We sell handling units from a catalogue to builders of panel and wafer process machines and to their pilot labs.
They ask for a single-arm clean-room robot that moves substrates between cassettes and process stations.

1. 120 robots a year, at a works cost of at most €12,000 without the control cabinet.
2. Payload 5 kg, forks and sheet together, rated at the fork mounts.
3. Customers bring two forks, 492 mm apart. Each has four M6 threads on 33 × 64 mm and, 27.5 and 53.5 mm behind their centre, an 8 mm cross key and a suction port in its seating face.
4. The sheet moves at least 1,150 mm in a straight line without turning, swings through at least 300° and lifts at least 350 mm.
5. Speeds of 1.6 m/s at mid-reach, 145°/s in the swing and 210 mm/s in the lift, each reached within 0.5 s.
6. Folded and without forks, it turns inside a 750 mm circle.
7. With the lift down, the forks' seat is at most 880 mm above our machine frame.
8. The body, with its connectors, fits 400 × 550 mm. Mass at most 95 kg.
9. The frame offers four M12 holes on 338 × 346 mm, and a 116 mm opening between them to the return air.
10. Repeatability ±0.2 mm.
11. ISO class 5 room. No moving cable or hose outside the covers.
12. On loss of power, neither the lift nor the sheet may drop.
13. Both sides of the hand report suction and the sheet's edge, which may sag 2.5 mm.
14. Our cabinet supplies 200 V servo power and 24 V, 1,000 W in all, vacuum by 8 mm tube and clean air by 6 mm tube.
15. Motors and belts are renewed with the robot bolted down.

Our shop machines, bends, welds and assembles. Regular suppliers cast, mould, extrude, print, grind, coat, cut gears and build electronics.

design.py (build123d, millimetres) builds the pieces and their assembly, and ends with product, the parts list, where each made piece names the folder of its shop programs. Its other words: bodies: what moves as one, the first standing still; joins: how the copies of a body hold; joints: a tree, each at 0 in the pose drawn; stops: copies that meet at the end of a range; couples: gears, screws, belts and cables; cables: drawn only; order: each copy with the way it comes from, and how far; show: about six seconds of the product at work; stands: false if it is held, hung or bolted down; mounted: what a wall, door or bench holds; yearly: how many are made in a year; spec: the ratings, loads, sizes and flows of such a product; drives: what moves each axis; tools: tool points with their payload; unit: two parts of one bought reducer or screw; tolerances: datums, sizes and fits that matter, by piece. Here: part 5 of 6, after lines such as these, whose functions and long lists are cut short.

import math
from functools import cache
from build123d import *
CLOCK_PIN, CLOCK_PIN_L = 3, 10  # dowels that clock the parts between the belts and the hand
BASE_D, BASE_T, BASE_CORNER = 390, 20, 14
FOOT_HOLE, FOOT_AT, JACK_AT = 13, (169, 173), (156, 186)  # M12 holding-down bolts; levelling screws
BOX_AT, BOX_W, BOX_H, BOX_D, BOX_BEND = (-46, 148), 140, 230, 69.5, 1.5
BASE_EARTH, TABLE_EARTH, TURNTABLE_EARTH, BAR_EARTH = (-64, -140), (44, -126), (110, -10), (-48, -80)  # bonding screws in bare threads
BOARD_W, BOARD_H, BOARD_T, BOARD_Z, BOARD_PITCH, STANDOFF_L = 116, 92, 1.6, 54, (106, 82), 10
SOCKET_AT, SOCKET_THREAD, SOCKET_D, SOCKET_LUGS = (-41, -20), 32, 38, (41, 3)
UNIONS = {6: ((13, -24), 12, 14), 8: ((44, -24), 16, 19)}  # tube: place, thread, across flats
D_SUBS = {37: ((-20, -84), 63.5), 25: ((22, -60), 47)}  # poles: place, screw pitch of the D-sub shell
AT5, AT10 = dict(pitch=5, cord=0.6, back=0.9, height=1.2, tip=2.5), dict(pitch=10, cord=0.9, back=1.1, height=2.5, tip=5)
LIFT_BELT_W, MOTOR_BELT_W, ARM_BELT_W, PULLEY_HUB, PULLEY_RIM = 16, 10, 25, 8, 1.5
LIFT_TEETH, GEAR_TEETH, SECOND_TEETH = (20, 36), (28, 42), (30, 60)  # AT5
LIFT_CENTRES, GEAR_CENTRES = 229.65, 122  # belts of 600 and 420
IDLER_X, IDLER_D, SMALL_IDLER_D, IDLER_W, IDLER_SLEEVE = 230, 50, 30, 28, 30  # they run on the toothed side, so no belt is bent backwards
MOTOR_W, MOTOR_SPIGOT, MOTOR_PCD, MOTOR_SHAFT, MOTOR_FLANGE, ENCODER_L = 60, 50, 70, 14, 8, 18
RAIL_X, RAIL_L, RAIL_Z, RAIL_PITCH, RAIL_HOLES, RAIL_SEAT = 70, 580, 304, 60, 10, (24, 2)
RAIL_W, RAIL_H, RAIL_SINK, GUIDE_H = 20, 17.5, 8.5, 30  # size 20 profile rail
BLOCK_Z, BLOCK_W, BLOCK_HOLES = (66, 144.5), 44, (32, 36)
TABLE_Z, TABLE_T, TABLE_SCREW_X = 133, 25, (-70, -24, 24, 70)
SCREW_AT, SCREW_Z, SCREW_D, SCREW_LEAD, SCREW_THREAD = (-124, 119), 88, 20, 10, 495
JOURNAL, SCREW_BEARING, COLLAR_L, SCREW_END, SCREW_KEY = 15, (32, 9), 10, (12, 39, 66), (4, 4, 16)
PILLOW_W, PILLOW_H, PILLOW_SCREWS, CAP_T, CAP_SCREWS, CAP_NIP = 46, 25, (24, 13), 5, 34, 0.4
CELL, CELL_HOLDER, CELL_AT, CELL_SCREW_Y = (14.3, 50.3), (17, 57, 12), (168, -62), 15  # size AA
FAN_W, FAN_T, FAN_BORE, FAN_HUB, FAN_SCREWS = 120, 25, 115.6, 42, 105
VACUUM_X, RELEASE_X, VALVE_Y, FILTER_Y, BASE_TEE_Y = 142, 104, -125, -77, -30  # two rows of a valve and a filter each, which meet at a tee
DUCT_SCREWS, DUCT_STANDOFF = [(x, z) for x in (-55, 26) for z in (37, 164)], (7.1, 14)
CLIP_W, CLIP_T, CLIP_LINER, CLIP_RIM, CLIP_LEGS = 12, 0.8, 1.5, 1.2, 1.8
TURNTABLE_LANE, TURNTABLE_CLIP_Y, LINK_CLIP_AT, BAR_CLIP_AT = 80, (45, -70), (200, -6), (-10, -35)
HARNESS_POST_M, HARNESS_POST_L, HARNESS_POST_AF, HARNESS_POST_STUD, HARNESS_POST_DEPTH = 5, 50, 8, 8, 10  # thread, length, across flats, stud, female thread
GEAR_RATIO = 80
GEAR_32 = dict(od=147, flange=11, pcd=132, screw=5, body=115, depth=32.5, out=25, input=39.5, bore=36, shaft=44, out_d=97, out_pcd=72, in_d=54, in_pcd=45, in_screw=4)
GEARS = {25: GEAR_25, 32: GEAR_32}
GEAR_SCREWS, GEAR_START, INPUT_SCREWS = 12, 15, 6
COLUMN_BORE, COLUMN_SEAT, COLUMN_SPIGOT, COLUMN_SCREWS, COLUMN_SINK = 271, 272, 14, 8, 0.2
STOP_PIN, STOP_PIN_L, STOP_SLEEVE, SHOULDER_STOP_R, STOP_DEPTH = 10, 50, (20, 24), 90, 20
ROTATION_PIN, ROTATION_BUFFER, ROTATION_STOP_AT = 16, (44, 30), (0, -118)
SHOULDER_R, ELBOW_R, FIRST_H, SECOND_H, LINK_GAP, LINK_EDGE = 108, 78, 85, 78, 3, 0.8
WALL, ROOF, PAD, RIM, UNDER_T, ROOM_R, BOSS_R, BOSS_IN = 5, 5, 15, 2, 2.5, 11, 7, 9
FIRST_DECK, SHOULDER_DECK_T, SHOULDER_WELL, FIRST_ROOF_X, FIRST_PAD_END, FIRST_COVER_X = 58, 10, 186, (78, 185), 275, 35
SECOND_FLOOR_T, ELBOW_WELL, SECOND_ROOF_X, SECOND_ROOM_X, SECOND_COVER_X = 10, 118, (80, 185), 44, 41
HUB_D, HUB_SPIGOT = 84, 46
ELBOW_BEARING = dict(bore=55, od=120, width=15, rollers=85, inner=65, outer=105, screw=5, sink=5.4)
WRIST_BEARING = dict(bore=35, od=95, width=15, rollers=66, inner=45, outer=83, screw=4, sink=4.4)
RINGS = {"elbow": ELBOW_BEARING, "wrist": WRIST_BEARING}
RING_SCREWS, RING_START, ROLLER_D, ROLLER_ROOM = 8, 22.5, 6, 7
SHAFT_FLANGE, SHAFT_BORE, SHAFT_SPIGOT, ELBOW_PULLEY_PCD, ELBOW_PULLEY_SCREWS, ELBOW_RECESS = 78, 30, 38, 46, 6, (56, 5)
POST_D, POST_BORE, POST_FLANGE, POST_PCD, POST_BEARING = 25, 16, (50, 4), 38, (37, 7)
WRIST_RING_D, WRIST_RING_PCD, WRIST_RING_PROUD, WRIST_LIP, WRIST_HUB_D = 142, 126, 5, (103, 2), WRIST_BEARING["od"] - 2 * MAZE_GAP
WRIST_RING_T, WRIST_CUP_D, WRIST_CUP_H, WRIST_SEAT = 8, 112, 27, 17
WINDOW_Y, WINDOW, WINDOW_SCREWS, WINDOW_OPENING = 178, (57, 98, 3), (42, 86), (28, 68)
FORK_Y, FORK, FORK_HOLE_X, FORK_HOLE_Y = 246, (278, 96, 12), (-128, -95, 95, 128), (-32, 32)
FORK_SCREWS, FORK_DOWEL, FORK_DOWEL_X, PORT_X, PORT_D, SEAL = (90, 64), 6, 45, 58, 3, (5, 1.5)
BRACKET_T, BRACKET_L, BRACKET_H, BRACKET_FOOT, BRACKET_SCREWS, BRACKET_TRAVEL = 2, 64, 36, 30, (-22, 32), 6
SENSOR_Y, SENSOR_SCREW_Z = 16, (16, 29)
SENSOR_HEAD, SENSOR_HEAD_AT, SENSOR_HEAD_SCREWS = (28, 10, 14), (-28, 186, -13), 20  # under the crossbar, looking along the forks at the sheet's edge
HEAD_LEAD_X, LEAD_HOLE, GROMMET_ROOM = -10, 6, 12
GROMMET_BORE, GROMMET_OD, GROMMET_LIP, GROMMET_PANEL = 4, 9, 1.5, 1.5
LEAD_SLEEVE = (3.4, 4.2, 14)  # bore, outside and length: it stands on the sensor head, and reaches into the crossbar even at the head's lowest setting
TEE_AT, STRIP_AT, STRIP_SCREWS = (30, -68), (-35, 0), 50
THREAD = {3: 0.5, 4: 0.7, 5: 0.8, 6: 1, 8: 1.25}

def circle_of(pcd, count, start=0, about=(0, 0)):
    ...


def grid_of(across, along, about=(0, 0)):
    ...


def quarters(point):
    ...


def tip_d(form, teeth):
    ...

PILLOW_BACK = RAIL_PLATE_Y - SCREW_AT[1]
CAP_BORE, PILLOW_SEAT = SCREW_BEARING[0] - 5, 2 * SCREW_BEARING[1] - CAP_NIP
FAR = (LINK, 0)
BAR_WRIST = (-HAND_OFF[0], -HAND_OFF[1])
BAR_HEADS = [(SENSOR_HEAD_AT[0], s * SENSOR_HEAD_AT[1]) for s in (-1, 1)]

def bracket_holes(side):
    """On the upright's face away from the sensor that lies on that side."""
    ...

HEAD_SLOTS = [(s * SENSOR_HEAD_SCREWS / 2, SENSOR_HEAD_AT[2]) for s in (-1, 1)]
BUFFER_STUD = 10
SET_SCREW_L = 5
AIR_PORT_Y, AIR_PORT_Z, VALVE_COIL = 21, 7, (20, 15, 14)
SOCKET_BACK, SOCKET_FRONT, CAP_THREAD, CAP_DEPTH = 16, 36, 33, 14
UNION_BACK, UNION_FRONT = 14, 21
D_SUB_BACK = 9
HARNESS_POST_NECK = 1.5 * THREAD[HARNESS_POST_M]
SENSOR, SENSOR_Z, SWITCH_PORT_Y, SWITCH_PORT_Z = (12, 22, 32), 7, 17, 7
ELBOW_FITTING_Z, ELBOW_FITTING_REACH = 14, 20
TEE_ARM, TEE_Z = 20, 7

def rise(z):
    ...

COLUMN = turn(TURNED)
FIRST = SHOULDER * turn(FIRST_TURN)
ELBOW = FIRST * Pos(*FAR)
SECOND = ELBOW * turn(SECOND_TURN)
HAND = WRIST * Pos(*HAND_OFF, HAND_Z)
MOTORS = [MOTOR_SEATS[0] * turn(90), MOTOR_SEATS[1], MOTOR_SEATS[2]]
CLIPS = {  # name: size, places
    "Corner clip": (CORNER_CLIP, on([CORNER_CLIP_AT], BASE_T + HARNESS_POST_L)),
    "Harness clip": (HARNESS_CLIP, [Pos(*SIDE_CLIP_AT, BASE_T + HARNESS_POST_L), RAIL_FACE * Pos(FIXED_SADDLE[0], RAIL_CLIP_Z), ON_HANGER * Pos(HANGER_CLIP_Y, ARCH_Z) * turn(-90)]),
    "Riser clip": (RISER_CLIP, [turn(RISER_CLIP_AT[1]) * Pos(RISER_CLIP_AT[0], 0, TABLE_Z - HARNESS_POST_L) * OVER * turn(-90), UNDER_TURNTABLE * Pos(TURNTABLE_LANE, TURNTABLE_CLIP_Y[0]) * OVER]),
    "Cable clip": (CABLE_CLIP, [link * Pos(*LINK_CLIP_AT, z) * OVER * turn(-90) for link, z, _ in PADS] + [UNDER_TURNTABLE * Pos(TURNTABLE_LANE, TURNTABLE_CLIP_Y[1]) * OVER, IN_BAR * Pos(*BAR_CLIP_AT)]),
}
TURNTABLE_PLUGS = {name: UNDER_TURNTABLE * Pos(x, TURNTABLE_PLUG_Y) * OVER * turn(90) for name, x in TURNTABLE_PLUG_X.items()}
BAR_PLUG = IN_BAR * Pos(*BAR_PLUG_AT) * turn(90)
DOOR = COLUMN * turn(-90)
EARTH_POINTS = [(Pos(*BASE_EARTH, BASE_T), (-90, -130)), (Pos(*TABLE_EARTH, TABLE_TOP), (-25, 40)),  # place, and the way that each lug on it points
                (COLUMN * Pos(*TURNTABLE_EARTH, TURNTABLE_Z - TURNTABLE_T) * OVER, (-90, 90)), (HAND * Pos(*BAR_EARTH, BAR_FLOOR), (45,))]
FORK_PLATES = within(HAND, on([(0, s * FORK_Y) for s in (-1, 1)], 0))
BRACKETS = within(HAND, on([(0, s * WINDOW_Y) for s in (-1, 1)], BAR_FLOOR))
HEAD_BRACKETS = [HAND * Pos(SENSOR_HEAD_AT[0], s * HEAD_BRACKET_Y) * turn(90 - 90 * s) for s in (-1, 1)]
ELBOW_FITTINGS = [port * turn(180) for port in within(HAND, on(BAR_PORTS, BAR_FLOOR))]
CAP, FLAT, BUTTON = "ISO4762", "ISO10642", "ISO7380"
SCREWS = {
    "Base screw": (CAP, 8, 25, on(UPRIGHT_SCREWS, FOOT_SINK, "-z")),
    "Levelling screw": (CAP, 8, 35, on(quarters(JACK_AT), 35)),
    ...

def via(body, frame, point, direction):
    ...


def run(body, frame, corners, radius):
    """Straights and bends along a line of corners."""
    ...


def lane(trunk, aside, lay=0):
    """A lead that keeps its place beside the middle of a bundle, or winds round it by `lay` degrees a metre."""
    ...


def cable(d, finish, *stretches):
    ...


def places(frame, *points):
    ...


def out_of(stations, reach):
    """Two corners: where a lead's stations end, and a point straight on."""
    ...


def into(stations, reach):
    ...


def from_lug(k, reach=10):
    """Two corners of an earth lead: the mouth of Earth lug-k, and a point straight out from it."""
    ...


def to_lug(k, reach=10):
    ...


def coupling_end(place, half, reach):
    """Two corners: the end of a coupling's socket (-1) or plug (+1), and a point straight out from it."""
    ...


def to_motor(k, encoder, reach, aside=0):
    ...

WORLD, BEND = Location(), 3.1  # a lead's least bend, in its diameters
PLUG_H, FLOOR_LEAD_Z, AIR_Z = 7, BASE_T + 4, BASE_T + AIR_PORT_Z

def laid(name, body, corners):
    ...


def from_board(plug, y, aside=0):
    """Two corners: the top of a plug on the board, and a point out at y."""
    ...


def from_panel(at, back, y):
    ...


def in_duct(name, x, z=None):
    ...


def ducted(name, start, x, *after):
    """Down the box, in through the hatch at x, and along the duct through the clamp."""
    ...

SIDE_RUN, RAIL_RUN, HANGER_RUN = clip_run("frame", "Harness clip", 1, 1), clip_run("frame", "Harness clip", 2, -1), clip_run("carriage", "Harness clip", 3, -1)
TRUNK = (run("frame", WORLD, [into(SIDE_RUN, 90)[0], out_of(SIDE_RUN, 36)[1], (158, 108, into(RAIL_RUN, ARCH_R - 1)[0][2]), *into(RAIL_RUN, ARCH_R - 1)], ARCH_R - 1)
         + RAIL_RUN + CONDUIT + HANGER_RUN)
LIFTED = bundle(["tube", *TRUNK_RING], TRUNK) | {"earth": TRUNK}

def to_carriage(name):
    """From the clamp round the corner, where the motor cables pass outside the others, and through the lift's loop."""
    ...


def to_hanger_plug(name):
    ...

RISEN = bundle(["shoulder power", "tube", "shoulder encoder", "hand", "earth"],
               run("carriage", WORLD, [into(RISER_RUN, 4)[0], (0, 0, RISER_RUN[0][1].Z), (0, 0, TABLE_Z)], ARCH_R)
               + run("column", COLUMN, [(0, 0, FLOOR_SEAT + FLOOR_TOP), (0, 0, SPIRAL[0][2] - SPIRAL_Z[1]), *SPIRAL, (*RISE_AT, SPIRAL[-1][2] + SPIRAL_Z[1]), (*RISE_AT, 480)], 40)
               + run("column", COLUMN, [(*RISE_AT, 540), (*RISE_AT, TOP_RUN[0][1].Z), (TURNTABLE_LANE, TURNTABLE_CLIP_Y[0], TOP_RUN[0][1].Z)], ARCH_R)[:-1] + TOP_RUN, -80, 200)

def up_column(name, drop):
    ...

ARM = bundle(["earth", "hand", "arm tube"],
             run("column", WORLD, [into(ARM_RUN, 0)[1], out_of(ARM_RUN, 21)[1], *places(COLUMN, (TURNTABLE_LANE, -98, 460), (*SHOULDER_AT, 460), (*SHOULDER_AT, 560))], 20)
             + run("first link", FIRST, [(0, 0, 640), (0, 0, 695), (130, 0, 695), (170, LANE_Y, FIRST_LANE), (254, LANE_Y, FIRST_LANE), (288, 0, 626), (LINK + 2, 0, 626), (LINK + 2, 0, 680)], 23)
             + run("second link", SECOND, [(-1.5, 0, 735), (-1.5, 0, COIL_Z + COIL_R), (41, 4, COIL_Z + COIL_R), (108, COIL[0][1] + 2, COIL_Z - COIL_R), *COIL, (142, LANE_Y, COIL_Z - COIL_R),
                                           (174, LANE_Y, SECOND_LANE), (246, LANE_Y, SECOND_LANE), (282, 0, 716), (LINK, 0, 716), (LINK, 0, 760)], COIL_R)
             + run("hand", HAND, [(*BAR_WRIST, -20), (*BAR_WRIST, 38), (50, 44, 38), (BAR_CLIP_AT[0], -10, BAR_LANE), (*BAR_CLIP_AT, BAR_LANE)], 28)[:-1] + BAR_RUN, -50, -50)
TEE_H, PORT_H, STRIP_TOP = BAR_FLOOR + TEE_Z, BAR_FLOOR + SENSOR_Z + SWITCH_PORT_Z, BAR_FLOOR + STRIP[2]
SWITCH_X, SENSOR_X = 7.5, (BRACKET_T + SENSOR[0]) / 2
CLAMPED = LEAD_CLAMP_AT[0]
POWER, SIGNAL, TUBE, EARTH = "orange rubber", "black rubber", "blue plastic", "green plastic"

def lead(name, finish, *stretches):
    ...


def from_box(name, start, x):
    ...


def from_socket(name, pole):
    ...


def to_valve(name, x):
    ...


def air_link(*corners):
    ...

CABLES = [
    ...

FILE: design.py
    lead("rotation encoder", SIGNAL, from_box("rotation encoder", from_board("J4", -224), -56),
         laid("rotation encoder", "carriage", out_of(LIFTED["rotation encoder"], 4) + [(104, -84, 167), (81, -GEAR_CENTRES, 167)] + to_motor(1, True, 41))),
    # shoulder motor, parted at the carriage
    lead("shoulder power", POWER, from_socket("shoulder power", 2), to_hanger_plug("shoulder power")),
    lead("shoulder power", POWER, up_column("shoulder power", 23), laid("shoulder power", "column", out_of(RISEN["shoulder power"], 8) + places(COLUMN, (58, 2, 584)) + to_motor(2, False, 27))),
    lead("shoulder encoder", SIGNAL, from_box("shoulder encoder", from_board("J5", -211), -46), to_hanger_plug("shoulder encoder")),
    lead("shoulder encoder", SIGNAL, up_column("shoulder encoder", 22),
         laid("shoulder encoder", "column", out_of(RISEN["shoulder encoder"], 12) + to_motor(2, True, 48))),
    # the hand's cable, parted at the carriage, under the turntable and in the crossbar
    lead("hand", SIGNAL, from_box("hand", from_board("J6", -224), -12), to_hanger_plug("hand")),
    lead("hand", SIGNAL, up_column("hand", 13), laid("hand", "column", out_of(RISEN["hand"], 10) + coupling_end(TURNTABLE_PLUGS["hand"], -1, 10)[::-1])),
    lead("hand", SIGNAL, laid("hand", "column", coupling_end(TURNTABLE_PLUGS["hand"], 1, 5) + into(ARM["hand"], 5)), ARM["hand"],
         laid("hand", "hand", out_of(ARM["hand"], 6) + coupling_end(BAR_PLUG, 1, 6)[::-1])),
    lead("hand", SIGNAL, laid("hand", "hand", coupling_end(BAR_PLUG, -1, 16) + places(HAND, (-58, -118, 24), (-63, -15, 35), (STRIP_AT[0], -15, 35), (STRIP_AT[0], -15, STRIP_TOP)))),
    # earth
    lead("earth", EARTH, laid("earth", "frame", from_panel((SOCKET_AT[0] - 6, SOCKET_AT[1] + 10), SOCKET_BACK, -215) + [(-110, -215, 128)] + to_lug(1, 8))),
    lead("earth", EARTH, laid("earth", "frame", from_lug(2, 12) + [(BASE_EARTH[0], -196, 56), (BASE_EARTH[0], -170, 56), (BASE_EARTH[0], -170, 29)] + to_lug(3, 2.5))),
    lead("earth", EARTH, laid("earth", "frame", from_lug(4, 22) + [in_duct("earth", -86), in_duct("earth", CLAMPED)]), to_carriage("earth"),
         laid("earth", "carriage", out_of(TRUNK, 14) + [(96, -104, 152)] + to_lug(5, 32))),
    lead("earth", EARTH, laid("earth", "carriage", from_lug(6, 29) + [(78, -88, 92)] + into(RISEN["earth"], 8)), RISEN["earth"], laid("earth", "column", out_of(RISEN["earth"], 3) + places(COLUMN, (84, 27, 588.4)) + to_lug(7, 12))),
    lead("earth", EARTH, laid("earth", "column", from_lug(8, 12) + places(COLUMN, (92, -44, 575)) + into(ARM["earth"], 8)), ARM["earth"], laid("earth", "hand", out_of(ARM["earth"], 3) + places(HAND, (-12, -53, 20)) + to_lug(9, 12))),
    # fan, cell and valves
    cable(3, SIGNAL, run("frame", WORLD, from_board("J9", -231) + [(-46, -231, 170), (-46, -231, 56), (-46, -170, 56), (-46, -170, FLOOR_LEAD_Z), (-46, -FAN_W / 2, FLOOR_LEAD_Z)], 9)),
    lead("cell", SIGNAL, ducted("cell", from_board("J10", -205), -66, in_duct("cell", 84), in_duct("cell", 157, 62), (159, -130, 26), (159, -112, 26), (CELL_AT[0], -100, 26), (CELL_AT[0], CELL_AT[1] - CELL_HOLDER[1] / 2, 26))),
    lead("vacuum valve", SIGNAL, ducted("vacuum valve", from_board("J8", -210, -2.5) + [(5, -210, 184)], 5, *to_valve("vacuum valve", VACUUM_X))),
    lead("release valve", SIGNAL, ducted("release valve", from_board("J8", -210, 2.5) + [(10, -210, 185)], 10, *to_valve("release valve", RELEASE_X))),
    *[cable(6, "grey plastic", run("frame", WORLD, from_panel(at, D_SUB_BACK, -216) + from_board(plug, -216)[::-1], 19)) for at, plug in ((D_SUBS[25][0], "J2"), (D_SUBS[37][0], "J1"))],
    # vacuum and release air
    *[lead(name, finish, ducted(name, from_panel(UNIONS[size][0], UNION_BACK, -213), BOX_AT[0] + UNIONS[size][0][0], in_duct(name, 71), in_duct(name, x, AIR_Z), (x, VALVE_Y - AIR_PORT_Y, AIR_Z)))
      for name, finish, size, x in (("vacuum", TUBE, 8, VACUUM_X), ("release", "clear", 6, RELEASE_X))],
    *[air_link((x, VALVE_Y + AIR_PORT_Y), (x, FILTER_Y - AIR_PORT_Y)) for x in (VACUUM_X, RELEASE_X)],
    air_link((VACUUM_X, FILTER_Y + AIR_PORT_Y), (VACUUM_X, BASE_TEE_Y - TEE_ARM)),
    air_link((RELEASE_X, FILTER_Y + AIR_PORT_Y), (RELEASE_X, BASE_TEE_Y), (VACUUM_X - TEE_ARM, BASE_TEE_Y)),
    lead("tube", TUBE, [via("frame", WORLD, (VACUUM_X, BASE_TEE_Y + TEE_ARM, AIR_Z), (0, 1, 0))], lane(SIDE_RUN, LIFTED["tube"][0][1] - TRUNK[0][1]), LIFTED["tube"][1:], to_hanger_plug("tube")),
    lead("tube", TUBE, up_column("tube", 23), laid("tube", "column", out_of(RISEN["tube"], 16) + coupling_end(TURNTABLE_PLUGS["tube"], -1, 8)[::-1])),
    lead("arm tube", TUBE, laid("arm tube", "column", coupling_end(TURNTABLE_PLUGS["tube"], 1, 5) + into(ARM["arm tube"], 5)), ARM["arm tube"],
         laid("arm tube", "hand", out_of(ARM["arm tube"], -TEE_AT[1] + BAR_CLIP_AT[1] - 7) + places(HAND, (TEE_AT[0] - TEE_ARM, TEE_AT[1], TEE_H)))),
    *[cable(6, TUBE, [via("hand", HAND, point, (0, s, 0)) for point in ((TEE_AT[0], TEE_AT[1] + s * TEE_ARM, TEE_H), *over, (SWITCH_X, SENSOR_Y + s * (WINDOW_Y - SWITCH_PORT_Y), PORT_H))])
      for s, over in ((-1, []), (1, [(TEE_AT[0], BAR_WRIST[1], PORT_H)]))],
    *[cable(6, TUBE, run("hand", HAND, [(SWITCH_X, SENSOR_Y + s * (WINDOW_Y + SWITCH_PORT_Y), PORT_H), (SWITCH_X, s * FORK_Y, PORT_H), (PORT_X - ELBOW_FITTING_REACH, s * FORK_Y, PORT_H)], 22)) for s in (-1, 1)],
    # the hand's sensors
    *[cable(3, SIGNAL, [via("hand", HAND, (side * SENSOR_X, y, 41), (0, -s, 0)) for y in (side * SENSOR_Y + s * (WINDOW_Y - SENSOR[1] / 2), s * 135)],
            run("hand", HAND, [(STRIP_AT[0] + 4 * side, s * 70, 41), (STRIP_AT[0] + 4 * side, s * (6 + 3 * side), 41), (STRIP_AT[0] + 4 * side, s * (6 + 3 * side), STRIP_TOP)], 10))
      for s in (-1, 1) for side in (-1, 1)],
    *[cable(3, SIGNAL, run("hand", HAND, [(x + HEAD_LEAD_X, y, SENSOR_HEAD_AT[2] + SENSOR_HEAD[2] / 2), (x + HEAD_LEAD_X, y, 28), (-24, s * WINDOW_Y - SENSOR_Y, 28), (-SENSOR_X - SENSOR[0] / 2, s * WINDOW_Y - SENSOR_Y, 28)], 10))
      for s, (x, y) in zip((-1, 1), BAR_HEADS)],
]


# ================================================================ pieces, bodies and order
def some(name, first, last):
    return [f"{name}-{k}" for k in range(first, last + 1)]


def of(*names):
    """All the screws of a name, the only copy of a piece, or the copy named."""
    return [copy for name in names for copy in (some(name, 1, len(SCREWS[name][3])) if name in SCREWS else [name if name[-1].isdigit() else f"{name}-1"])]


def made(name, material="aluminium 6061-T6", finish="anodised aluminium"):
    return {name: {"folder": name.lower().replace(" ", "_"), "material": material, "finish": finish}}


def unit(sold_as, material, finish, grams, threads=()):
    return {"bought": sold_as, "material": material, "finish": finish, "grams": grams, **({"threads": list(threads)} if threads else {})}


def thread(d, pitch, start, end, male=False):
    return {"male": male, "d": d, "pitch": pitch, "from": list(start), "to": list(end)}


def threads(d, points, start, end):
    return [thread(d, THREAD[d], (*p, start), (*p, end)) for p in points]


def reducer(joint, size, torque, grams):
    g = GEARS[size]
    name = f"strain wave reducer, hollow unit {size}, {GEAR_RATIO} to 1, {torque} N m, bore {g['bore']}"
    return {f"{joint} reducer housing": unit(name, "alloy steel", "grey steel", grams[0]),
            f"{joint} reducer output": unit(name, "bearing steel", "bright steel", grams[1], threads(g["screw"], circle_of(g["out_pcd"], GEAR_SCREWS), g["out"], g["out"] - 1.5 * g["screw"])),
            f"{joint} reducer input shaft": unit(name, "alloy steel", "bright steel", grams[2], threads(g["in_screw"], circle_of(g["in_pcd"], INPUT_SCREWS), -g["input"], 1.5 * g["in_screw"] - g["input"]))}


def crossed_roller(joint, static, grams):
    r = RINGS[joint.lower()]
    name = f"bolted crossed roller bearing {r['bore']} x {r['od']} x {r['width']}, sealed both sides, clean room grease, static {static} kN"
    return {f"{joint} bearing outer ring": unit(name, "bearing steel", "blackened steel", grams[0]),
            f"{joint} bearing inner ring": unit(name, "bearing steel", "ground steel", grams[1], threads(r["screw"], circle_of(r["inner"], RING_SCREWS), r["width"], 0))}


def stock_pulley(teeth, bore, belt, grams, option=""):
    hub = min(tip_d(AT5, teeth) - 3, bore + 16)
    return unit(f"timing pulley AT5 with zero-backlash grooves, {teeth} teeth, {belt} mm belt, bore {bore}{option}", "aluminium 6061", "aluminium", grams, [thread(4, 0.7, (bore / 2, 0, PULLEY_HUB / 2), (hub / 2, 0, PULLEY_HUB / 2))])


def stock_belt(form, length, width, grams):
    return {**unit(f"timing belt AT{form['pitch']}, {form['pitch']} mm pitch, {width} wide, endless, {length} long, polyurethane with steel cords", "rubber", "white rubber", grams), "flexible": True}


def union(name, tube):
    sold_as, d = f"push-in bulkhead union, {tube} mm tube outside and 6 mm inside, M{UNIONS[tube][1]}x1", UNIONS[tube][1]
    return {name: unit(sold_as, "brass", "nickel", 4 * tube, [thread(d, 1, (0, 0, 0), (0, 0, -UNION_BACK), True)]),
            f"{name} nut": unit(f"hex lock nut M{d}x1", "brass", "nickel", {6: 2, 8: 4}[tube], [thread(d, 1, (0, 0, 0), (0, 0, 4))])}


def sensor(sold_as, finish, side):
    return unit(sold_as, "pbt", finish, 20, [thread(3, 0.5, (p * rise(-BRACKET_T)).position, (p * rise(-BRACKET_T - 7)).position) for p in bracket_holes(side)])


def p_clip(name, band, liner):
    sold_as = f"P-clip {CLIPS[name][0]} mm, band {CLIP_W} wide, rubber-lined steel, M5"
    return {f"{name} band": unit(sold_as, "zinc steel", "zinc steel", band), f"{name} liner": {**unit(sold_as, "rubber", "black rubber", liner), "flexible": True}}


def coupling(kind, rating, grams):
    sold_as = f"wire-to-wire connector, keyed and latched, {rating}, with mounting foot"
    return {f"{kind} coupling {half}": unit(sold_as, "pa6", "white plastic", grams) for half in ("socket", "plug")}


LIFT_MOTOR = "AC servo motor 400 W 200 V 1.27 N m, peak 4.46 N m, 3000 rpm, 60 flange, with absolute encoder and 24 V spring brake 1.27 N m"
SERVO = "AC servo motor 200 W 200 V 0.64 N m, peak 2.23 N m, 3000 rpm, 60 flange, with absolute encoder"
BALL_SCREW_SET = f"ball screw and nut {SCREW_D} x {SCREW_LEAD}, thread {SCREW_THREAD} long, 11 kN"
GUIDE = f"profile rail and carriage 20, standard, {RAIL_L} long, 17.8 kN"
THRUST, FAN = "angular contact ball bearing 7002, 15 x 32 x 9", f"DC exhaust fan 24 V 3.8 W, 135 m3/h, 60 Pa, {FAN_W} square with closed corners"
IDLER, SMALL_IDLER = (f"belt idler roller {d} x {IDLER_W} on two sealed ball bearings" for d in (IDLER_D, SMALL_IDLER_D))
POWER_SOCKET = "circular panel connector, 12 poles and a leading earth contact, 250 V 13 A"
SHEET, STAINLESS, TURNED_STEEL = "aluminium 5052-H32", "stainless steel 304", "stainless steel 303"
STUD = [thread(8, 1.25, (0, 0, 0), (0, 0, -BUFFER_STUD), True)]
PIECES = {}
for group, stuff in (
    (("Base plate", "Rail plate", "Side post", "Top plate", "Bearing block", "Motor plate", "Slider", "Carriage table", "Cheek", "Column floor", "Column tube", "Turntable", "Shoulder hub",
      "First link", "Second link", "Tensioner block", "Post bridge", "Wrist ring", "Crossbar", "Fork plate", "Shoulder shield", "Elbow labyrinth", "Lead clamp"), ()),
    (("Rotation dog",), ("steel C45", "nickel")),
    (("Rotation input pulley", "Shoulder input pulley", "Shoulder pulley", "Elbow pulley", "Wrist pulley"), ("aluminium 6061-T6", "grey anodised aluminium")),
    (("Wrist hub",), ("aluminium 6061-T6", "black anodised aluminium")),
    (("Column ring half", "Column door", "Blank cover", "Shoulder cover", "Elbow cover", "Harness hanger", "First link cover", "Second link cover", "Crossbar lid", "Sensor bracket", "Harness guard"), (SHEET,)),
    (("Top cover", "Front cover", "Rear cover", "Connector box", "Box flange", "Box bracket", "Bearing cap", "Pulley flange", "Shoulder pulley flange", "Head bracket"), (STAINLESS, "stainless steel")),
    (("Bearing collar", "Elbow shaft", "Elbow post"), (TURNED_STEEL, "stainless steel")),
    (("Conduit saddle", "Rotation liner", "Shoulder liner", "Elbow liner"), ("acetal (POM)", "white plastic")),
    (("Window",), ("acrylic", "#4a1520 plastic")),
    (("Junction board",), ("FR4", "green plastic")),
):
    for piece_name in group:
        PIECES |= made(piece_name, *stuff)
PIECES["Base plate"]["threads"] = threads(8, quarters(JACK_AT), BASE_T, 0)
BARE_SCREWS = ("Levelling screw", "Earth screw", "Flange foot screw", "Side cover screw", "Rear cover screw", "Box screw")  # they are set by hand, or carry earth
ON_PLASTIC = ("Fan screw", "Valve screw", "Tee screw", "Saddle screw", "Strip screw")  # tightened lightly; liquid thread lock could crack what they clamp
for screw_name, (standard, thread_d, screw_l, _) in SCREWS.items():
    if screw_name in BARE_SCREWS:
        grade, plating = "", "stainless steel"
    elif standard == CAP and screw_name not in ON_PLASTIC or screw_name in ("Column screw", "Post screw"):
        grade, plating = f" {12.9 if standard == CAP else 10.9} thread lock", "nickel"  # a low-outgassing lock, for the clean room
    else:
        grade, plating = " nylon patch", "stainless steel"
    PIECES[screw_name] = {"bought": f"{standard} M{thread_d}x{screw_l}{grade}", "finish": plating}
PIECES |= reducer("Rotation", 32, 118, (3060, 900, 430)) | reducer("Shoulder", 25, 63, (1428, 420, 200)) | crossed_roller("Elbow", 29.5, (631, 369)) | crossed_roller("Wrist", 22.3, (371, 249))
PIECES |= p_clip("Corner clip", 6.6, 1.6) | p_clip("Harness clip", 6.8, 1.7) | p_clip("Riser clip", 6.1, 1.4) | p_clip("Cable clip", 4.7, 0.8)
PIECES |= coupling("Power", "4 poles and screen, 300 V 9 A", 3) | coupling("Encoder", "9 poles, 50 V 3 A", 3) | coupling("Hand", "6 poles, 50 V 3 A", 1.5)
PIECES |= union("Air union", 6) | union("Vacuum union", 8) | {
    "Frame dowel": {"bought": "ISO2338 10x24"}, "Fork plate dowel": {"bought": "ISO2338 6x16"}, "Clocking dowel": {"bought": f"ISO2338 {CLOCK_PIN}x{CLOCK_PIN_L}"},
    **{name: unit(f"hardened dowel pin {d} m6 x {length}, steel, ISO 8734", "bearing steel", "ground steel", grams)
       for name, d, length, grams in (("Stop pin", STOP_PIN, STOP_PIN_L, 30), ("Rotation stop pin", ROTATION_PIN, TABLE_T + ROTATION_BUFFER[1], 86))},
    "Motor plate washer": {"bought": "ISO7089 M6"}, "Tensioner washer": {"bought": "ISO7089 M5"}, "Ball nut washer": {"bought": "ISO7089 M5"},
    "Jack post nut": {"bought": "ISO4032 M3"}, "Earth nut": {"bought": "ISO4032 M4"},
    "Earth lug": unit("crimp ring terminal M4, bare, 1.5-2.5 mm2", "copper", "tin", 0.7), "Earth washer": unit("serrated lock washer DIN6798 A 4.3", "spring steel", "zinc steel", 0.2),
    "Jack post": unit("D-sub jack post M3 x 4.8 + 6", "brass", "nickel", 0.9, [thread(3, 0.5, (0, 0, 0), (0, 0, -6), True)]),
    "Harness post": unit(f"male-female hexagon standoff M{HARNESS_POST_M} x {HARNESS_POST_L} + {HARNESS_POST_STUD}, {HARNESS_POST_AF} across flats, brass", "brass", "brass", 23,
                         [thread(HARNESS_POST_M, THREAD[HARNESS_POST_M], (0, 0, -HARNESS_POST_NECK), (0, 0, -HARNESS_POST_STUD), True), *threads(HARNESS_POST_M, [(0, 0)], HARNESS_POST_L, HARNESS_POST_L - HARNESS_POST_DEPTH)]),
    "Hatch trim": {**unit("rubber edge trim, U section for 2 mm sheet", "rubber EPDM", "black rubber", 10), "flexible": True},
    "Tube union": unit("push-in straight union, 6 mm tube, with mounting foot", "pbt", "white plastic", 5), "Reducing union": unit("push-in reducing union, 6 to 4 mm tube, with mounting foot", "pbt", "white plastic", 5),
    "Cell holder": unit("battery holder 1 x AA with leads", "pp", "black plastic", 4.5), "Backup cell": unit("lithium thionyl chloride primary cell ER14505, size AA, 3.6 V 2.4 Ah", "steel", "blue plastic", 18),
    "Post key": unit("low parallel key DIN6885-3 A 8 x 5 x 20, steel C45", "steel C45", "bright steel", 5.7),
    **{name: {"bought": sold_as, "finish": "stainless steel"} for name, sold_as in
       (("Levelling nut", "ISO4032 M8"), ("Clinch nut", "CLINCH M4"), ("Board standoff", f"STANDOFF M3x{STANDOFF_L}"), ("Guard standoff", f"STANDOFF M4x{DUCT_STANDOFF[1]}"), ("Earth stud", "STUD M4x12"))},
    "Set screw": {"bought": f"ISO4026 M4x{SET_SCREW_L} thread lock"}, "Port seal": {"bought": "ORING 5x1.5", "material": "rubber FKM"},
    "Post bearing outer ring": {"bought": "BEARING 6805"}, "Post bearing inner ring": {"bought": "BEARING 6805"},
    "Thrust bearing outer ring": unit(THRUST, "bearing steel", "ground steel", 24), "Thrust bearing inner ring": unit(THRUST, "bearing steel", "ground steel", 11),
    "Lock nut": unit("precision slotted lock nut M15x1 with locking screws", "alloy steel", "blackened steel", 16, [thread(JOURNAL, 1, (0, 0, 0), (0, 0, 7))]),
    "Ball screw": unit(BALL_SCREW_SET, "bearing steel", "bright steel", 1230, [thread(JOURNAL, 1, (0, 0, -SCREW_END[1]), (0, 0, -26), True)]),
    "Ball nut": unit(BALL_SCREW_SET, "bearing steel", "grey steel", 340), "Ball screw key": unit("parallel key DIN6885 A 4 x 4 x 16, steel C45", "steel C45", "bright steel", 1.9),
    "Rail": unit(GUIDE, "bearing steel", "ground steel", 1285), "Rail block": unit(GUIDE, "bearing steel", "grey steel", 300, threads(5, grid_of(*BLOCK_HOLES), GUIDE_H, GUIDE_H - 6)),
    "Lower buffer": unit("urethane buffer 30 x 15, 90 Shore A, stud M8", "rubber", "#c98a2b rubber", 22, STUD), "Upper buffer": unit("urethane buffer 40 x 25, 90 Shore A, stud M8", "rubber", "#c98a2b rubber", 50, STUD),
    "Stop buffer": unit("urethane buffer sleeve 10 x 20 x 24, 90 Shore A", "rubber", "#c98a2b rubber", 7), "Rotation buffer": unit("urethane buffer sleeve 16 x 44 x 30, 90 Shore A", "rubber", "#c98a2b rubber", 47),
    "Lift motor": unit(LIFT_MOTOR, "aluminium", "black paint", 1540), "Lift encoder": unit(LIFT_MOTOR, "pbt", "dark grey plastic", 90), "Lift motor shaft": unit(LIFT_MOTOR, "alloy steel", "bright steel", 72),
    "Servo motor": unit(SERVO, "aluminium", "black paint", 640), "Servo encoder": unit(SERVO, "pbt", "dark grey plastic", 90), "Servo motor shaft": unit(SERVO, "alloy steel", "bright steel", 72),
    "Lift motor pulley": stock_pulley(LIFT_TEETH[0], MOTOR_SHAFT, LIFT_BELT_W, 41), "Ball screw pulley": stock_pulley(LIFT_TEETH[1], SCREW_END[0], LIFT_BELT_W, 143),
    "Motor pulley": stock_pulley(GEAR_TEETH[0], MOTOR_SHAFT, MOTOR_BELT_W, 65),
    "Post pulley": stock_pulley(SECOND_TEETH[0], POST_D, ARM_BELT_W, 112, ", keyway in line with a groove within 1 degree"),  # its key sets the hand's heading
    "Lift belt": stock_belt(AT5, 600, LIFT_BELT_W, 33), "Motor belt": stock_belt(AT5, 420, MOTOR_BELT_W, 14),
    "First link belt": stock_belt(AT10, 1080, ARM_BELT_W, 165), "Second link belt": stock_belt(AT5, 910, ARM_BELT_W, 77),
    "Short spacer": unit("aluminium round spacer M6 x 25, plain, outside 12", "aluminium", "aluminium", 5.5), "Long spacer": unit("aluminium round spacer M6 x 30, plain, outside 12", "aluminium", "aluminium", 6.5),
    "Idler axle": unit(IDLER, "stainless steel", "stainless steel", 29), "Idler roller": unit(IDLER, "aluminium", "aluminium", 160),
    "Small idler axle": unit(SMALL_IDLER, "stainless steel", "stainless steel", 20), "Small idler roller": unit(SMALL_IDLER, "aluminium", "aluminium", 55),
    "Fan frame": unit(FAN, "pbt", "black plastic", 102), "Fan rotor": unit(FAN, "pbt", "dark grey plastic", 70),
    "Fan guard": unit(f"punched finger guard for a {FAN_W} mm fan", "stainless steel", "stainless steel", 57),
    "Vacuum valve": unit("vacuum solenoid valve 2/2, normally open, 24 V DC 1.2 W, push-in ports 6 mm", "pbt", "light grey plastic", 35), "Vacuum filter": unit("vacuum filter 10 micron, push-in ports 6 mm", "pc", "white plastic", 15),
    "Release valve": unit("solenoid valve 2/2 for clean air, normally closed, 24 V DC 1.2 W, push-in ports 6 mm", "pbt", "light grey plastic", 35),
    "Release air filter": unit("clean air filter 0.01 micron, push-in ports 6 mm", "pc", "white plastic", 15), "Release tee": unit("push-in tee, 6 mm tube, with mounting lug", "pbt", "white plastic", 7),
    "Power socket": unit(POWER_SOCKET, "pbt", "black plastic", 50, [thread(SOCKET_THREAD, 1.5, (0, 0, 0), (0, 0, -SOCKET_BACK), True), thread(CAP_THREAD, 1.5, (0, 0, SOCKET_FRONT), (0, 0, SOCKET_FRONT - CAP_DEPTH), True)]),
    "Socket cap": unit("screw-on dust cap for a circular connector, M33x1.5", "pbt", "black plastic", 12, [thread(CAP_THREAD, 1.5, (0, 0, 1 - CAP_DEPTH), (0, 0, 0))]),
    "Socket nut": unit("hex lock nut M32x1.5", "brass", "nickel", 11, [thread(SOCKET_THREAD, 1.5, (0, 0, 0), (0, 0, 4))]),
    "Encoder socket": unit("D-sub panel connector, 37 poles, 3 A", "steel", "nickel", 18), "Signal socket": unit("D-sub panel connector, 25 poles, 3 A", "steel", "nickel", 13),
    "Optical sensor": sensor("amplifier with display for a laser sensor head, 24 V 0.7 W, PNP", "black plastic", -1), "Vacuum switch": sensor("in-line vacuum switch with display, 24 V 1 W, 6 mm tube", "dark grey plastic", 1),
    "Sensor head": unit("reflective laser sensor head with an upright line beam 10 mm high, class 1, range 300 mm, fed by its amplifier", "pbt", "black plastic", 8,
                        [thread(3, 0.5, (x, -SENSOR_HEAD[1] / 2, 0), (x, SENSOR_HEAD[1] / 2, 0)) for x, _ in HEAD_SLOTS]),
    "Grommet": {**unit(f"rubber grommet for a {LEAD_HOLE} mm hole, {LEAD_HOLE} x {GROMMET_BORE}, {GROMMET_PANEL} mm panel", "rubber", "black rubber", 0.23), "flexible": True},
    "Lead sleeve": unit(f"stainless steel tube, outside {LEAD_SLEEVE[1]}, bore {LEAD_SLEEVE[0]}, {LEAD_SLEEVE[2]} long, deburred", "stainless steel", "stainless steel", 0.5),
    "Port plug": unit("blanking plug M5 with gasket and hexagon socket", "brass", "nickel", 1.6, [thread(5, 0.8, (0, 0, 0), (0, 0, -4), True)]),
    "Elbow fitting": unit("push-in elbow M5, 6 mm tube, 10 bar", "brass", "nickel", 6, [thread(5, 0.8, (0, 0, 0), (0, 0, -4), True)]), "Vacuum tee": unit("push-in tee, 6 mm tube with a 4 mm branch, with mounting lug", "pbt", "white plastic", 7),
    "Terminal strip": unit("terminal block, 6 poles, 24 V 6 A, with mounting flanges", "pa6", "green plastic", 14),
}


def clip(name, k):
    return [f"{name} {part}-{k}" for part in ("band", "liner", "screw")]


def coupled(kind, k=1):
    return [f"{kind} coupling {half}-{k}" for half in ("socket", "plug")]


HANGER_COUPLINGS = [coupled("Power"), of("Tube union"), coupled("Encoder"), coupled("Hand", 1)]
ROLLERS = some("Idler roller", 1, 2) + some("Small idler roller", 1, 2)
BODIES = {
    "frame": [],
    "ball screw": of("Ball screw", "Ball screw key", "Bearing collar", "Lock nut", "Ball screw pulley", "Set screw-4") + some("Thrust bearing inner ring", 1, 2),
    "lift rotor": of("Lift motor shaft", "Lift motor pulley", "Set screw-1"),
    "fan rotor": of("Fan rotor"),
    "carriage": of("Slider", "Carriage table", "Ball nut", "Rotation reducer housing", "Servo motor-1", "Servo encoder-1", "Motor plate-2", "Motor belt-1", "Conduit saddle-2", "Rotation stop pin", "Rotation buffer",
                   "Block screw", "Slider screw", "Cheek screw", "Ball nut screw", "Rotation reducer screw", "Long spacer screw", "Harness post-3",
                   "Harness hanger", "Hanger screw", "Earth washer-3", "Earth lug-5", "Earth lug-6", "Earth screw-2") + some("Ball nut washer", 1, 6)
    + clip("Harness clip", 3) + clip("Riser clip", 1) + sum(HANGER_COUPLINGS, []) + some("Coupling screw", 1, 4)
    + some("Motor plate washer", 5, 8) + some("Rail block", 1, 4) + some("Cheek", 1, 2) + some("Long spacer", 1, 4) + some("Motor screw", 5, 8) + some("Saddle screw", 3, 4),
    "rotation input": of("Rotation reducer input shaft", "Rotation input pulley", "Rotation input screw"),
    "rotation rotor": of("Servo motor shaft-1", "Motor pulley-1", "Set screw-2"),
    "column": of("Rotation reducer output", "Column floor", "Rotation dog", "Rotation liner", "Column tube", "Column door", "Door screw", "Turntable", "Blank cover", "Shoulder shield", "Shoulder reducer housing", "Shoulder pulley", "Servo motor-2", "Servo encoder-2",
                 "Motor plate-3", "Motor belt-2", "Reducing union", "Stop pin", "Stop buffer", "Column floor screw", "Column screw", "Blank cover screw", "Shield screw", "Shoulder reducer screw",
                 "Shoulder pulley screw", "Shoulder pulley flange", "Dog screw", "Earth washer-4", "Earth lug-7", "Earth lug-8", "Earth screw-3") + some("Belt flange screw", 1, 4)
    + clip("Riser clip", 2) + clip("Cable clip", 3) + coupled("Hand", 2) + some("Coupling screw", 5, 6)
    + some("Short spacer", 5, 8) + some("Short spacer screw", 5, 8) + some("Motor screw", 9, 12) + some("Motor plate washer", 9, 12) + some("Liner screw", 1, 2),
    "shoulder input": of("Shoulder reducer input shaft", "Shoulder input pulley", "Shoulder input screw"),
    "shoulder rotor": of("Servo motor shaft-2", "Motor pulley-2", "Set screw-3"),
    "first link": of("Shoulder reducer output", "Shoulder hub", "Shoulder liner", "First link", "Shoulder cover", "First link cover", "First link belt", "Elbow bearing outer ring", "Post bridge", "Elbow post",
                     "Post bearing inner ring", "Post pulley", "Set screw-5", "Elbow liner", "Shoulder hub screw", "Shoulder cover screw", "First link cover screw", "Elbow bearing screw",
                     "Bridge screw", "Post screw", "Post key", "Clocking dowel-3") + clip("Cable clip", 1)
    + some("Liner screw", 3, 4) + some("Tensioner washer", 1, 4) + some("Tensioner block", 1, 2) + some("Tensioner screw", 1, 4) + some("Idler axle", 1, 2) + some("Idler screw", 1, 2),
    "second link": of("Elbow bearing inner ring", "Elbow shaft", "Elbow pulley", "Post bearing outer ring", "Second link", "Elbow cover", "Second link cover", "Second link belt", "Wrist ring", "Wrist bearing outer ring",
                      "Elbow pulley screw", "Second link screw", "Elbow cover screw", "Second link cover screw", "Wrist ring screw", "Wrist bearing screw",
                      "Elbow labyrinth", "Labyrinth screw") + clip("Cable clip", 2) + some("Clocking dowel", 1, 2) + some("Belt flange screw", 5, 10)
    + some("Pulley flange", 1, 2) + some("Tensioner block", 3, 4) + some("Tensioner washer", 5, 8) + some("Tensioner screw", 5, 8) + some("Small idler axle", 1, 2) + some("Idler screw", 3, 4),

    "hand": of("Wrist bearing inner ring", "Wrist pulley", "Wrist hub", "Crossbar", "Crossbar lid", "Vacuum tee", "Terminal strip", "Wrist pulley screw", "Wrist hub screw", "Crossbar screw", "Fork plate screw",
               "Bracket screw", "Sensor screw", "Strip screw", "Lid screw", "Window screw", "Sensor head screw", "Head bracket screw", "Coupling screw-7", "Earth washer-5", "Earth lug-9", "Earth screw-4")
    + clip("Cable clip", 4) + coupled("Hand", 3) + some("Fork plate dowel", 1, 4) + some("Port seal", 1, 4) + some("Clocking dowel", 4, 5)
    + [copy for name in ("Window", "Fork plate", "Port plug", "Elbow fitting", "Sensor bracket", "Optical sensor", "Head bracket", "Sensor head", "Grommet", "Lead sleeve", "Vacuum switch") for copy in some(name, 1, 2)],
    **{f"idler {k + 1}": [roller] for k, roller in enumerate(ROLLERS)},
}

ABOVE, BELOW, FRONT, BACK, LEFT, RIGHT = (0, 0, 1), (0, 0, -1), (0, -1, 0), (0, 1, 0), (-1, 0, 0), (1, 0, 0)


def put(names, way=None, travel=70):
    return {"put": of(names) if isinstance(names, str) and names[0] != "@" else [names] if isinstance(names, str) else names, **({"from": list(way), "travel": travel} if way else {})}


def along(frame, direction):
    return [round(v, 4) for v in via("", frame, (0, 0, 0), direction)[2]]


def driven_in(name, first, last, travel=40):
    """Screws that don't share a direction go in one by one."""
    return [put([f"{name}-{k}"], along(SCREWS[name][3][k - 1], ABOVE), travel) for k in range(first, last + 1)]


def wound(name):
    # The belts are endless: one that is "wound" is slipped over its pulleys while it is slack
    return {"put": of(name), "in_place": "wound"}


def motor_group(k, name, parts, pulley):
    out = along(MOTORS[k], ABOVE)
    return {"group": name, "steps": [put(of(*parts)), put(pulley, out), put(f"Set screw-{k + 1}", along(MOTORS[k], RIGHT), 20), put(f"Motor plate-{k + 1}", out),
                                     put(some("Motor screw", 4 * k + 1, 4 * k + 4), along(MOTORS[k], BELOW), 140)]}


def clipped(name, k, travel=70):
    way = along(CLIPS[name][1][k - 1], ABOVE)
    return [put(clip(name, k)[:2], way, travel), put(clip(name, k)[2], way, travel)]


def tensioners(k):
    """The two tensioner blocks and the cable clip of the first or the second link."""
    return [put(some("Tensioner block", 2 * k - 1, 2 * k), BELOW, 90), *[put(some(name, 4 * k - 3, 4 * k), BELOW, 90) for name in ("Tensioner washer", "Tensioner screw")],
            *clipped("Cable clip", k, 90)]


def idlers(k, name):
    """They go in last, when the belt lies slack and in mesh on both its pulleys."""
    return [*[put(of(f"{name} axle-{i}", f"{name} roller-{i}"), BELOW, 65) for i in (1, 2)], put(some("Idler screw", 2 * k - 1, 2 * k), BELOW, 75)]


def earthing(k, way):
    """A serrated washer, the lugs and the screw of one bonding point."""
    lugs = range(2 * k + 1, 2 * k + 1 + len(EARTH_POINTS[k - 1][1]))
    return [put(copy, way) for copy in (f"Earth washer-{k + 1}", *[f"Earth lug-{i}" for i in lugs], f"Earth screw-{k}")]


def sensor_group(k):
    right, left = along(BRACKETS[k - 1], RIGHT), along(BRACKETS[k - 1], LEFT)
    return {"group": f"sensors {k}", "steps": [put(f"Sensor bracket-{k}"), put(f"Optical sensor-{k}", left), put(some("Sensor screw", 4 * k - 3, 4 * k - 2), right),
                                               put(f"Vacuum switch-{k}", right), put(some("Sensor screw", 4 * k - 1, 4 * k), left)]}


def head_group(k):
    bracket = HEAD_BRACKETS[k - 1]
    return {"group": f"head {k}", "steps": [put(f"Head bracket-{k}"), put(f"Sensor head-{k}", along(bracket, BACK)), put(some("Sensor head screw", 2 * k - 1, 2 * k), along(bracket, FRONT))]}


def reducer_parts(joint):
    return of(f"{joint} reducer housing", f"{joint} reducer output", f"{joint} reducer input shaft")


def rings(name, k=1):
    return [f"{name} outer ring-{k}", f"{name} inner ring-{k}"]


def slid_under(name, link):
    return {"put": of(name), "path": [[0, 0, -(UNDER_T + LINK_GAP) / 2], [round(500 * v, 2) for v in along(link, RIGHT)]]}


ORDER = [
    motor_group(0, "lift motor", ("Lift motor", "Lift encoder", "Lift motor shaft"), "Lift motor pulley"),
    motor_group(1, "rotation motor", ("Servo motor-1", "Servo encoder-1", "Servo motor shaft-1"), "Motor pulley-1"),
    motor_group(2, "shoulder motor", ("Servo motor-2", "Servo encoder-2", "Servo motor shaft-2"), "Motor pulley-2"),
    {"group": "turntable", "steps": [
        put("Turntable"), put("Stop pin", ABOVE), put(reducer_parts("Shoulder"), ABOVE), put("Shoulder reducer screw", ABOVE),
        put("Shoulder input pulley", BELOW), put("Shoulder input screw", BELOW), put(some("Short spacer", 5, 8), BELOW), put("@shoulder motor", BELOW),
        put(some("Motor plate washer", 9, 12), BELOW, 100), put(some("Short spacer screw", 5, 8), BELOW, 100),
        wound("Motor belt-2"), *clipped("Riser clip", 2), *clipped("Cable clip", 3), put(coupled("Hand", 2), BELOW), put("Reducing union", BELOW), put(some("Coupling screw", 5, 6), BELOW),
        *earthing(3, BELOW), put("Blank cover", ABOVE), put("Blank cover screw", ABOVE)]},
    {"group": "column", "steps": [
        put("Column floor"), put("Rotation dog", BELOW), put("Dog screw", ABOVE), put("Rotation liner", ABOVE, 120), put(some("Liner screw", 1, 2), ABOVE),
        put("Column tube", ABOVE), *driven_in("Column screw", 1, COLUMN_SCREWS)]},
    {"group": "carriage", "steps": [
        put("Slider"), put(some("Cheek", 1, 2), FRONT), put(some("Slider screw", 1, 4), BACK), put("Carriage table", FRONT, 180), put(some("Slider screw", 5, 8), BACK), put("Cheek screw", ABOVE),
        put("Rotation stop pin", ABOVE), put("Rotation buffer", ABOVE), put("Harness hanger", RIGHT), put("Hanger screw", RIGHT),
        *clipped("Harness clip", 3), put("Conduit saddle-2", RIGHT), put(some("Saddle screw", 3, 4), RIGHT), *[put(pair, RIGHT) for pair in HANGER_COUPLINGS], put(some("Coupling screw", 1, 4), RIGHT)]},
    put("Rail plate"), put(some("Frame dowel", 1, 2), BELOW), put(some("Rail", 1, 2), FRONT), put("Rail screw", FRONT), put("Bearing block", FRONT), put("Bearing block screw", BACK),
    put(rings("Thrust bearing", 1), ABOVE), put(rings("Thrust bearing", 2), ABOVE), put("Bearing cap", ABOVE), put("Bearing cap screw", ABOVE),
    put("Conduit saddle-1", FRONT), put(some("Saddle screw", 1, 2), FRONT), *clipped("Harness clip", 2),
    put(some("Rail block", 1, 4), BELOW, 200), put("@carriage", FRONT, 100), put("Block screw", FRONT, 300),  # the blocks are tightened where their rails hold them
    put(of("Ball screw", "Ball nut"), ABOVE, 620), put("Bearing collar", BELOW), put("Lock nut", BELOW), put(some("Ball nut washer", 1, 6), ABOVE, 500), put("Ball nut screw", ABOVE, 500),
    put("Ball screw key", LEFT), put("Ball screw pulley", BELOW), put("Set screw-4", LEFT, 20),
    put(reducer_parts("Rotation"), ABOVE, 100), put("Rotation reducer screw", ABOVE), put("Rotation input pulley", BELOW, 100), put("Rotation input screw", BELOW, 100),
    put(some("Long spacer", 1, 4), BELOW), put("@rotation motor", BELOW), put(some("Motor plate washer", 5, 8), BELOW, 100), put("Long spacer screw", BELOW, 100), wound("Motor belt-1"),
    put("Harness post-3", BELOW), *clipped("Riser clip", 1), *earthing(2, ABOVE),
    {"group": "box bracket", "steps": [put("Box bracket"), put(some("Clinch nut", 5, 6), LEFT, 20), put("Earth stud", LEFT, 20)]},
    {"group": "flange", "steps": [
        put("Box flange"), put("@box bracket", FRONT), put(some("Clinch nut", 1, 4), BACK), put(some("Board standoff", 1, 4), BACK), put(some("Guard standoff", 1, 4), FRONT),
        put("Earth lug-1", RIGHT, 20), put("Earth lug-2", RIGHT, 20), put("Earth washer-1", RIGHT, 20), put("Earth nut", RIGHT, 20),
        put("Power socket", FRONT), put("Socket nut", BACK, 20), put("Socket cap", FRONT), put("Air union", FRONT), put("Air union nut", BACK, 20),
        put("Vacuum union", FRONT), put("Vacuum union nut", BACK, 20), put(of("Encoder socket", "Signal socket"), FRONT), put(some("Jack post", 1, 4), FRONT), put(some("Jack post nut", 1, 4), BACK, 20),
        put("Hatch trim", BACK, 20), put("Junction board", FRONT), put("Board screw", FRONT)]},
    {"group": "base", "steps": [
        put("Base plate"), put(some("Lower buffer", 1, 2), ABOVE), put("Fan guard-1", ABOVE), put(of("Fan frame", "Fan rotor"), ABOVE), put("Fan guard-2", ABOVE), put("Fan screw", ABOVE),
        put(of("Vacuum valve", "Vacuum filter", "Release valve", "Release air filter", "Release tee"), ABOVE), put(of("Valve screw", "Tee screw"), ABOVE),
        put(some("Harness post", 1, 2), ABOVE), *clipped("Corner clip", 1), *clipped("Harness clip", 1), *earthing(1, ABOVE), put("Cell holder", ABOVE), put("Cell holder screw", ABOVE), put("Backup cell", ABOVE),
        put("@flange", FRONT), put("Flange foot screw", ABOVE, 30), put("Harness guard", ABOVE, 300), put("Guard screw", BACK, 20), put("Lead clamp", FRONT), put("Lead clamp screw", FRONT)]},
    put("@base", BELOW, 320), put("Side post-1", RIGHT), put("Side post-2", LEFT), put("Base screw", BELOW),
    put(some("Short spacer", 1, 4), ABOVE), put("@lift motor", ABOVE),
    wound("Lift belt"), put(some("Motor plate washer", 1, 4), ABOVE, 160), put(some("Short spacer screw", 1, 4), ABOVE, 160),  # through the wells under both pulleys; then the motor is drawn back and screwed down
    put("@column", ABOVE, 500), put("Column floor screw", ABOVE, 430), put("@turntable", ABOVE, 150), *driven_in("Column screw", COLUMN_SCREWS + 1, 2 * COLUMN_SCREWS, 15),
    put("Column door", along(DOOR, RIGHT), 40), *driven_in("Door screw", 1, 4), put(some("Frame dowel", 3, 4), ABOVE),
    {"group": "top plate", "steps": [put("Top plate"), put("Upper buffer", BELOW)]},
    put("@top plate", ABOVE, 150), put("Top plate screw", ABOVE), put("Top cover-1", FRONT, 200), put("Top cover-2", BACK, 200),
    put("Column ring half-1", RIGHT, 200), put("Column ring half-2", LEFT, 200), put("Ring screw", ABOVE), put("Shoulder shield", ABOVE, 90), put("Shield screw", ABOVE), put("Stop buffer", ABOVE),
    {"group": "shoulder pulley", "steps": [put("Shoulder pulley"), put("Shoulder pulley flange", BELOW), put(some("Belt flange screw", 1, 4), BELOW)]},
    {"group": "shoulder hub", "steps": [put("Shoulder hub"), put("Shoulder liner", ABOVE, 130), put(some("Liner screw", 3, 4), ABOVE)]},
    {"group": "elbow pulley", "steps": [put("Elbow pulley"), put("Clocking dowel-1", ABOVE), put("Pulley flange-1", ABOVE), put(some("Belt flange screw", 5, 7), ABOVE)]},
    {"group": "post", "steps": [put("Post bridge"), put("Clocking dowel-3", ABOVE), put("Elbow post", ABOVE), put("Post screw", BELOW), put("Elbow liner", ABOVE, 130)]},
    {"group": "first link", "steps": [
        put("First link"), put(rings("Elbow bearing"), ABOVE), put("Elbow bearing screw", ABOVE), put("Elbow shaft", ABOVE), put("@elbow pulley", BELOW), put("Elbow pulley screw", BELOW), *tensioners(1)]},
    put("@shoulder pulley", ABOVE), put("Shoulder pulley screw", ABOVE), put("@shoulder hub", ABOVE, 130),
    put("First link belt", ABOVE), put("@first link", ABOVE, 100), put("Shoulder hub screw", ABOVE),  # the link is open below, and the slack belt is led onto the elbow pulley from there
    put("Pulley flange-2", BELOW), put(some("Belt flange screw", 8, 10), BELOW), put("@post", BELOW, 150), put(rings("Post bearing"), ABOVE), put("Bridge screw", BELOW),
    put("Post key", along(ELBOW, RIGHT), 20), put("Post pulley", ABOVE), put("Set screw-5", along(ELBOW, RIGHT), 20), *idlers(1, "Idler"),
    {"group": "wrist pulley", "steps": [put("Wrist pulley"), put("Clocking dowel-4", ABOVE)]},
    {"group": "second link", "steps": [
        put("Second link"), put("Clocking dowel-2", BELOW), put("Elbow labyrinth", BELOW), put("Labyrinth screw", BELOW), put("Wrist ring", ABOVE), put("Wrist ring screw", ABOVE),
        put(rings("Wrist bearing"), ABOVE), put("Wrist bearing screw", ABOVE), put("@wrist pulley", BELOW, 90), put("Wrist pulley screw", BELOW, 90), put("Wrist hub", ABOVE), put("Wrist hub screw", ABOVE), *tensioners(2)]},
    put("@second link", ABOVE), put("Second link screw", ABOVE, 90), wound("Second link belt"), *idlers(2, "Small idler"),
    sensor_group(1), sensor_group(2), head_group(1), head_group(2),
    {"group": "hand", "steps": [
        put("Crossbar"), put(some("Fork plate dowel", 1, 4), BELOW), put("Clocking dowel-5", BELOW), put(some("Port seal", 1, 2), BELOW), put(some("Fork plate", 1, 2), BELOW), put("Fork plate screw", ABOVE),
        put(some("Port seal", 3, 4), BELOW), put(some("Elbow fitting", 1, 2) + some("Port plug", 1, 2), ABOVE), put(some("Grommet", 1, 2), BELOW, 20), put(some("Lead sleeve", 1, 2), BELOW, 20),
        put("@head 1", BELOW), put("@head 2", BELOW), put("Head bracket screw", BELOW),
        put("@sensors 1", ABOVE), put("@sensors 2", ABOVE), put("Bracket screw", ABOVE), put(of("Vacuum tee", "Terminal strip"), ABOVE), put("Strip screw", ABOVE), *earthing(4, ABOVE),
        *clipped("Cable clip", 4), put(coupled("Hand", 3), ABOVE), put("Coupling screw-7", ABOVE)]},
    put("@hand", ABOVE), put("Crossbar screw", ABOVE), put("Crossbar lid", ABOVE), put("Lid screw", ABOVE), put(some("Window", 1, 2), ABOVE), put("Window screw", ABOVE),
    slid_under("First link cover", FIRST), put("First link cover screw", BELOW, 12), slid_under("Second link cover", SECOND), put("Second link cover screw", BELOW, 20),
    put(of("Shoulder cover", "Elbow cover"), ABOVE), put(of("Shoulder cover screw", "Elbow cover screw"), ABOVE),
    put("Connector box", FRONT, 120), put(some("Box screw", 5, 6), RIGHT, 20),
    put("Front cover", FRONT, 300), put(some("Box screw", 1, 4), FRONT, 110), put("Rear cover", BACK, 200), put("Rear cover screw", BACK), *driven_in("Side cover screw", 1, 12),
    put(some("Levelling nut", 1, 4), ABOVE), put("Levelling screw", ABOVE),
]


def hinge(name, parent, child, frame, z=0, **more):
    return {"name": name, "type": "hinge", "on": parent, "moves": child, "at": [round(v, 3) for v in (frame * rise(z)).position], "axis": [0, 0, 1], **more}


JOINS = [["Box bracket-1", "Box flange-1", "weld"],  # TIG
         *[[copy, "Box flange-1", "press"] for copy in some("Clinch nut", 1, 4) + some("Board standoff", 1, 4) + some("Guard standoff", 1, 4)],  # hardened stainless types, for stainless sheet
         *[[copy, "Box bracket-1", "press"] for copy in some("Clinch nut", 5, 6) + of("Earth stud")], ["Elbow liner-1", "Elbow post-1", "press"],
         *[[copy, "Rail plate-1", "press"] for copy in some("Frame dowel", 1, 4)], *[[copy, "Crossbar-1", "press"] for copy in some("Fork plate dowel", 1, 4)],
         *[[pin, holder, "press"] for pin, holder in zip(some("Clocking dowel", 1, 5), of("Elbow pulley", "Second link", "Post bridge", "Wrist pulley", "Crossbar"))],
         ["Rotation stop pin-1", "Carriage table-1", "press"], ["Rotation buffer-1", "Rotation stop pin-1", "press"], ["Stop pin-1", "Turntable-1", "press"], ["Stop buffer-1", "Stop pin-1", "press"],
         ["Port seal-3", "Fork plate-1", "press"], ["Port seal-4", "Fork plate-2", "press"], *[[f"Lead sleeve-{k}", f"Grommet-{k}", "press"] for k in (1, 2)], ["Backup cell-1", "Cell holder-1", "snap"], ["Post bearing outer ring-1", "Elbow shaft-1", "press"]]
TOOL_POINT = [round(v, 1) for v in (FORK_PLATES[1] * Pos(sum(FORK_HOLE_X[2:]) / 2, 0, -FORK[2])).position]


def drawing(datums, *bores):
    """Datum points, and bores as (point on the axis, diameter, fit)."""
    return {"general": "ISO 2768-mK", "datums": datums, "features": [{"at": at, "d": d, "size": fit, "position": 0.1, "ra": 1.6} for at, d, fit in bores]}


HUB_SEAT_AT, SHAFT_SEAT_AT = [0, 0, FIRST_DECK + SHOULDER_DECK_T / 2], [0, 0, SECOND_FLOOR_T / 2]
TOLERANCES = {
    "First link": drawing([[HUB_D / 2, 0, FIRST_DECK], HUB_SEAT_AT], (HUB_SEAT_AT, HUB_SPIGOT, "H7"), ([*FAR, FIRST_H - ELBOW_BEARING["width"] / 2], ELBOW_BEARING["od"], "H8")),
    "Second link": drawing([[-SHAFT_FLANGE / 2, 0, 0], SHAFT_SEAT_AT], (SHAFT_SEAT_AT, ELBOW_BEARING["bore"], "H7"), ([*FAR, SECOND_H - PAD / 2], WRIST_CUP_D, "H8")),
    "Carriage table": drawing([[GEAR_32["od"] / 2, 0, TABLE_T], [0, 0, TABLE_T / 2]], ([0, 0, TABLE_T / 2], GEAR_32["body"], "H8")),
    "Bearing block": drawing([[0, PILLOW_BACK, -PILLOW_H / 2], [0, -PILLOW_W / 2 + 2, 0]], ([0, 0, -PILLOW_SEAT / 2], SCREW_BEARING[0], "H7")),
    "Wrist ring": drawing([[WRIST_RING_D / 2 - 2, 0, -WRIST_RING_T], [0, 0, -WRIST_SEAT / 2]], ([0, 0, -WRIST_SEAT / 2], WRIST_BEARING["od"], "H7")),
}
VACUUM_WAYS = [{"of": "air", "bar": 0.6, "bore": 2.4, "in": tuple((plate * Pos(PORT_X, 0, 2 - FORK[2])).position), "out": tuple((fitting * Pos(ELBOW_FITTING_REACH - 1, 0, ELBOW_FITTING_Z)).position)}
               for plate, fitting in zip(FORK_PLATES, ELBOW_FITTINGS)]

product = {
    "name": "Cleanroom wafer and substrate transfer robot",
    "yearly": 120,
    "pieces": PIECES,
    "bodies": BODIES,
    "joins": JOINS,
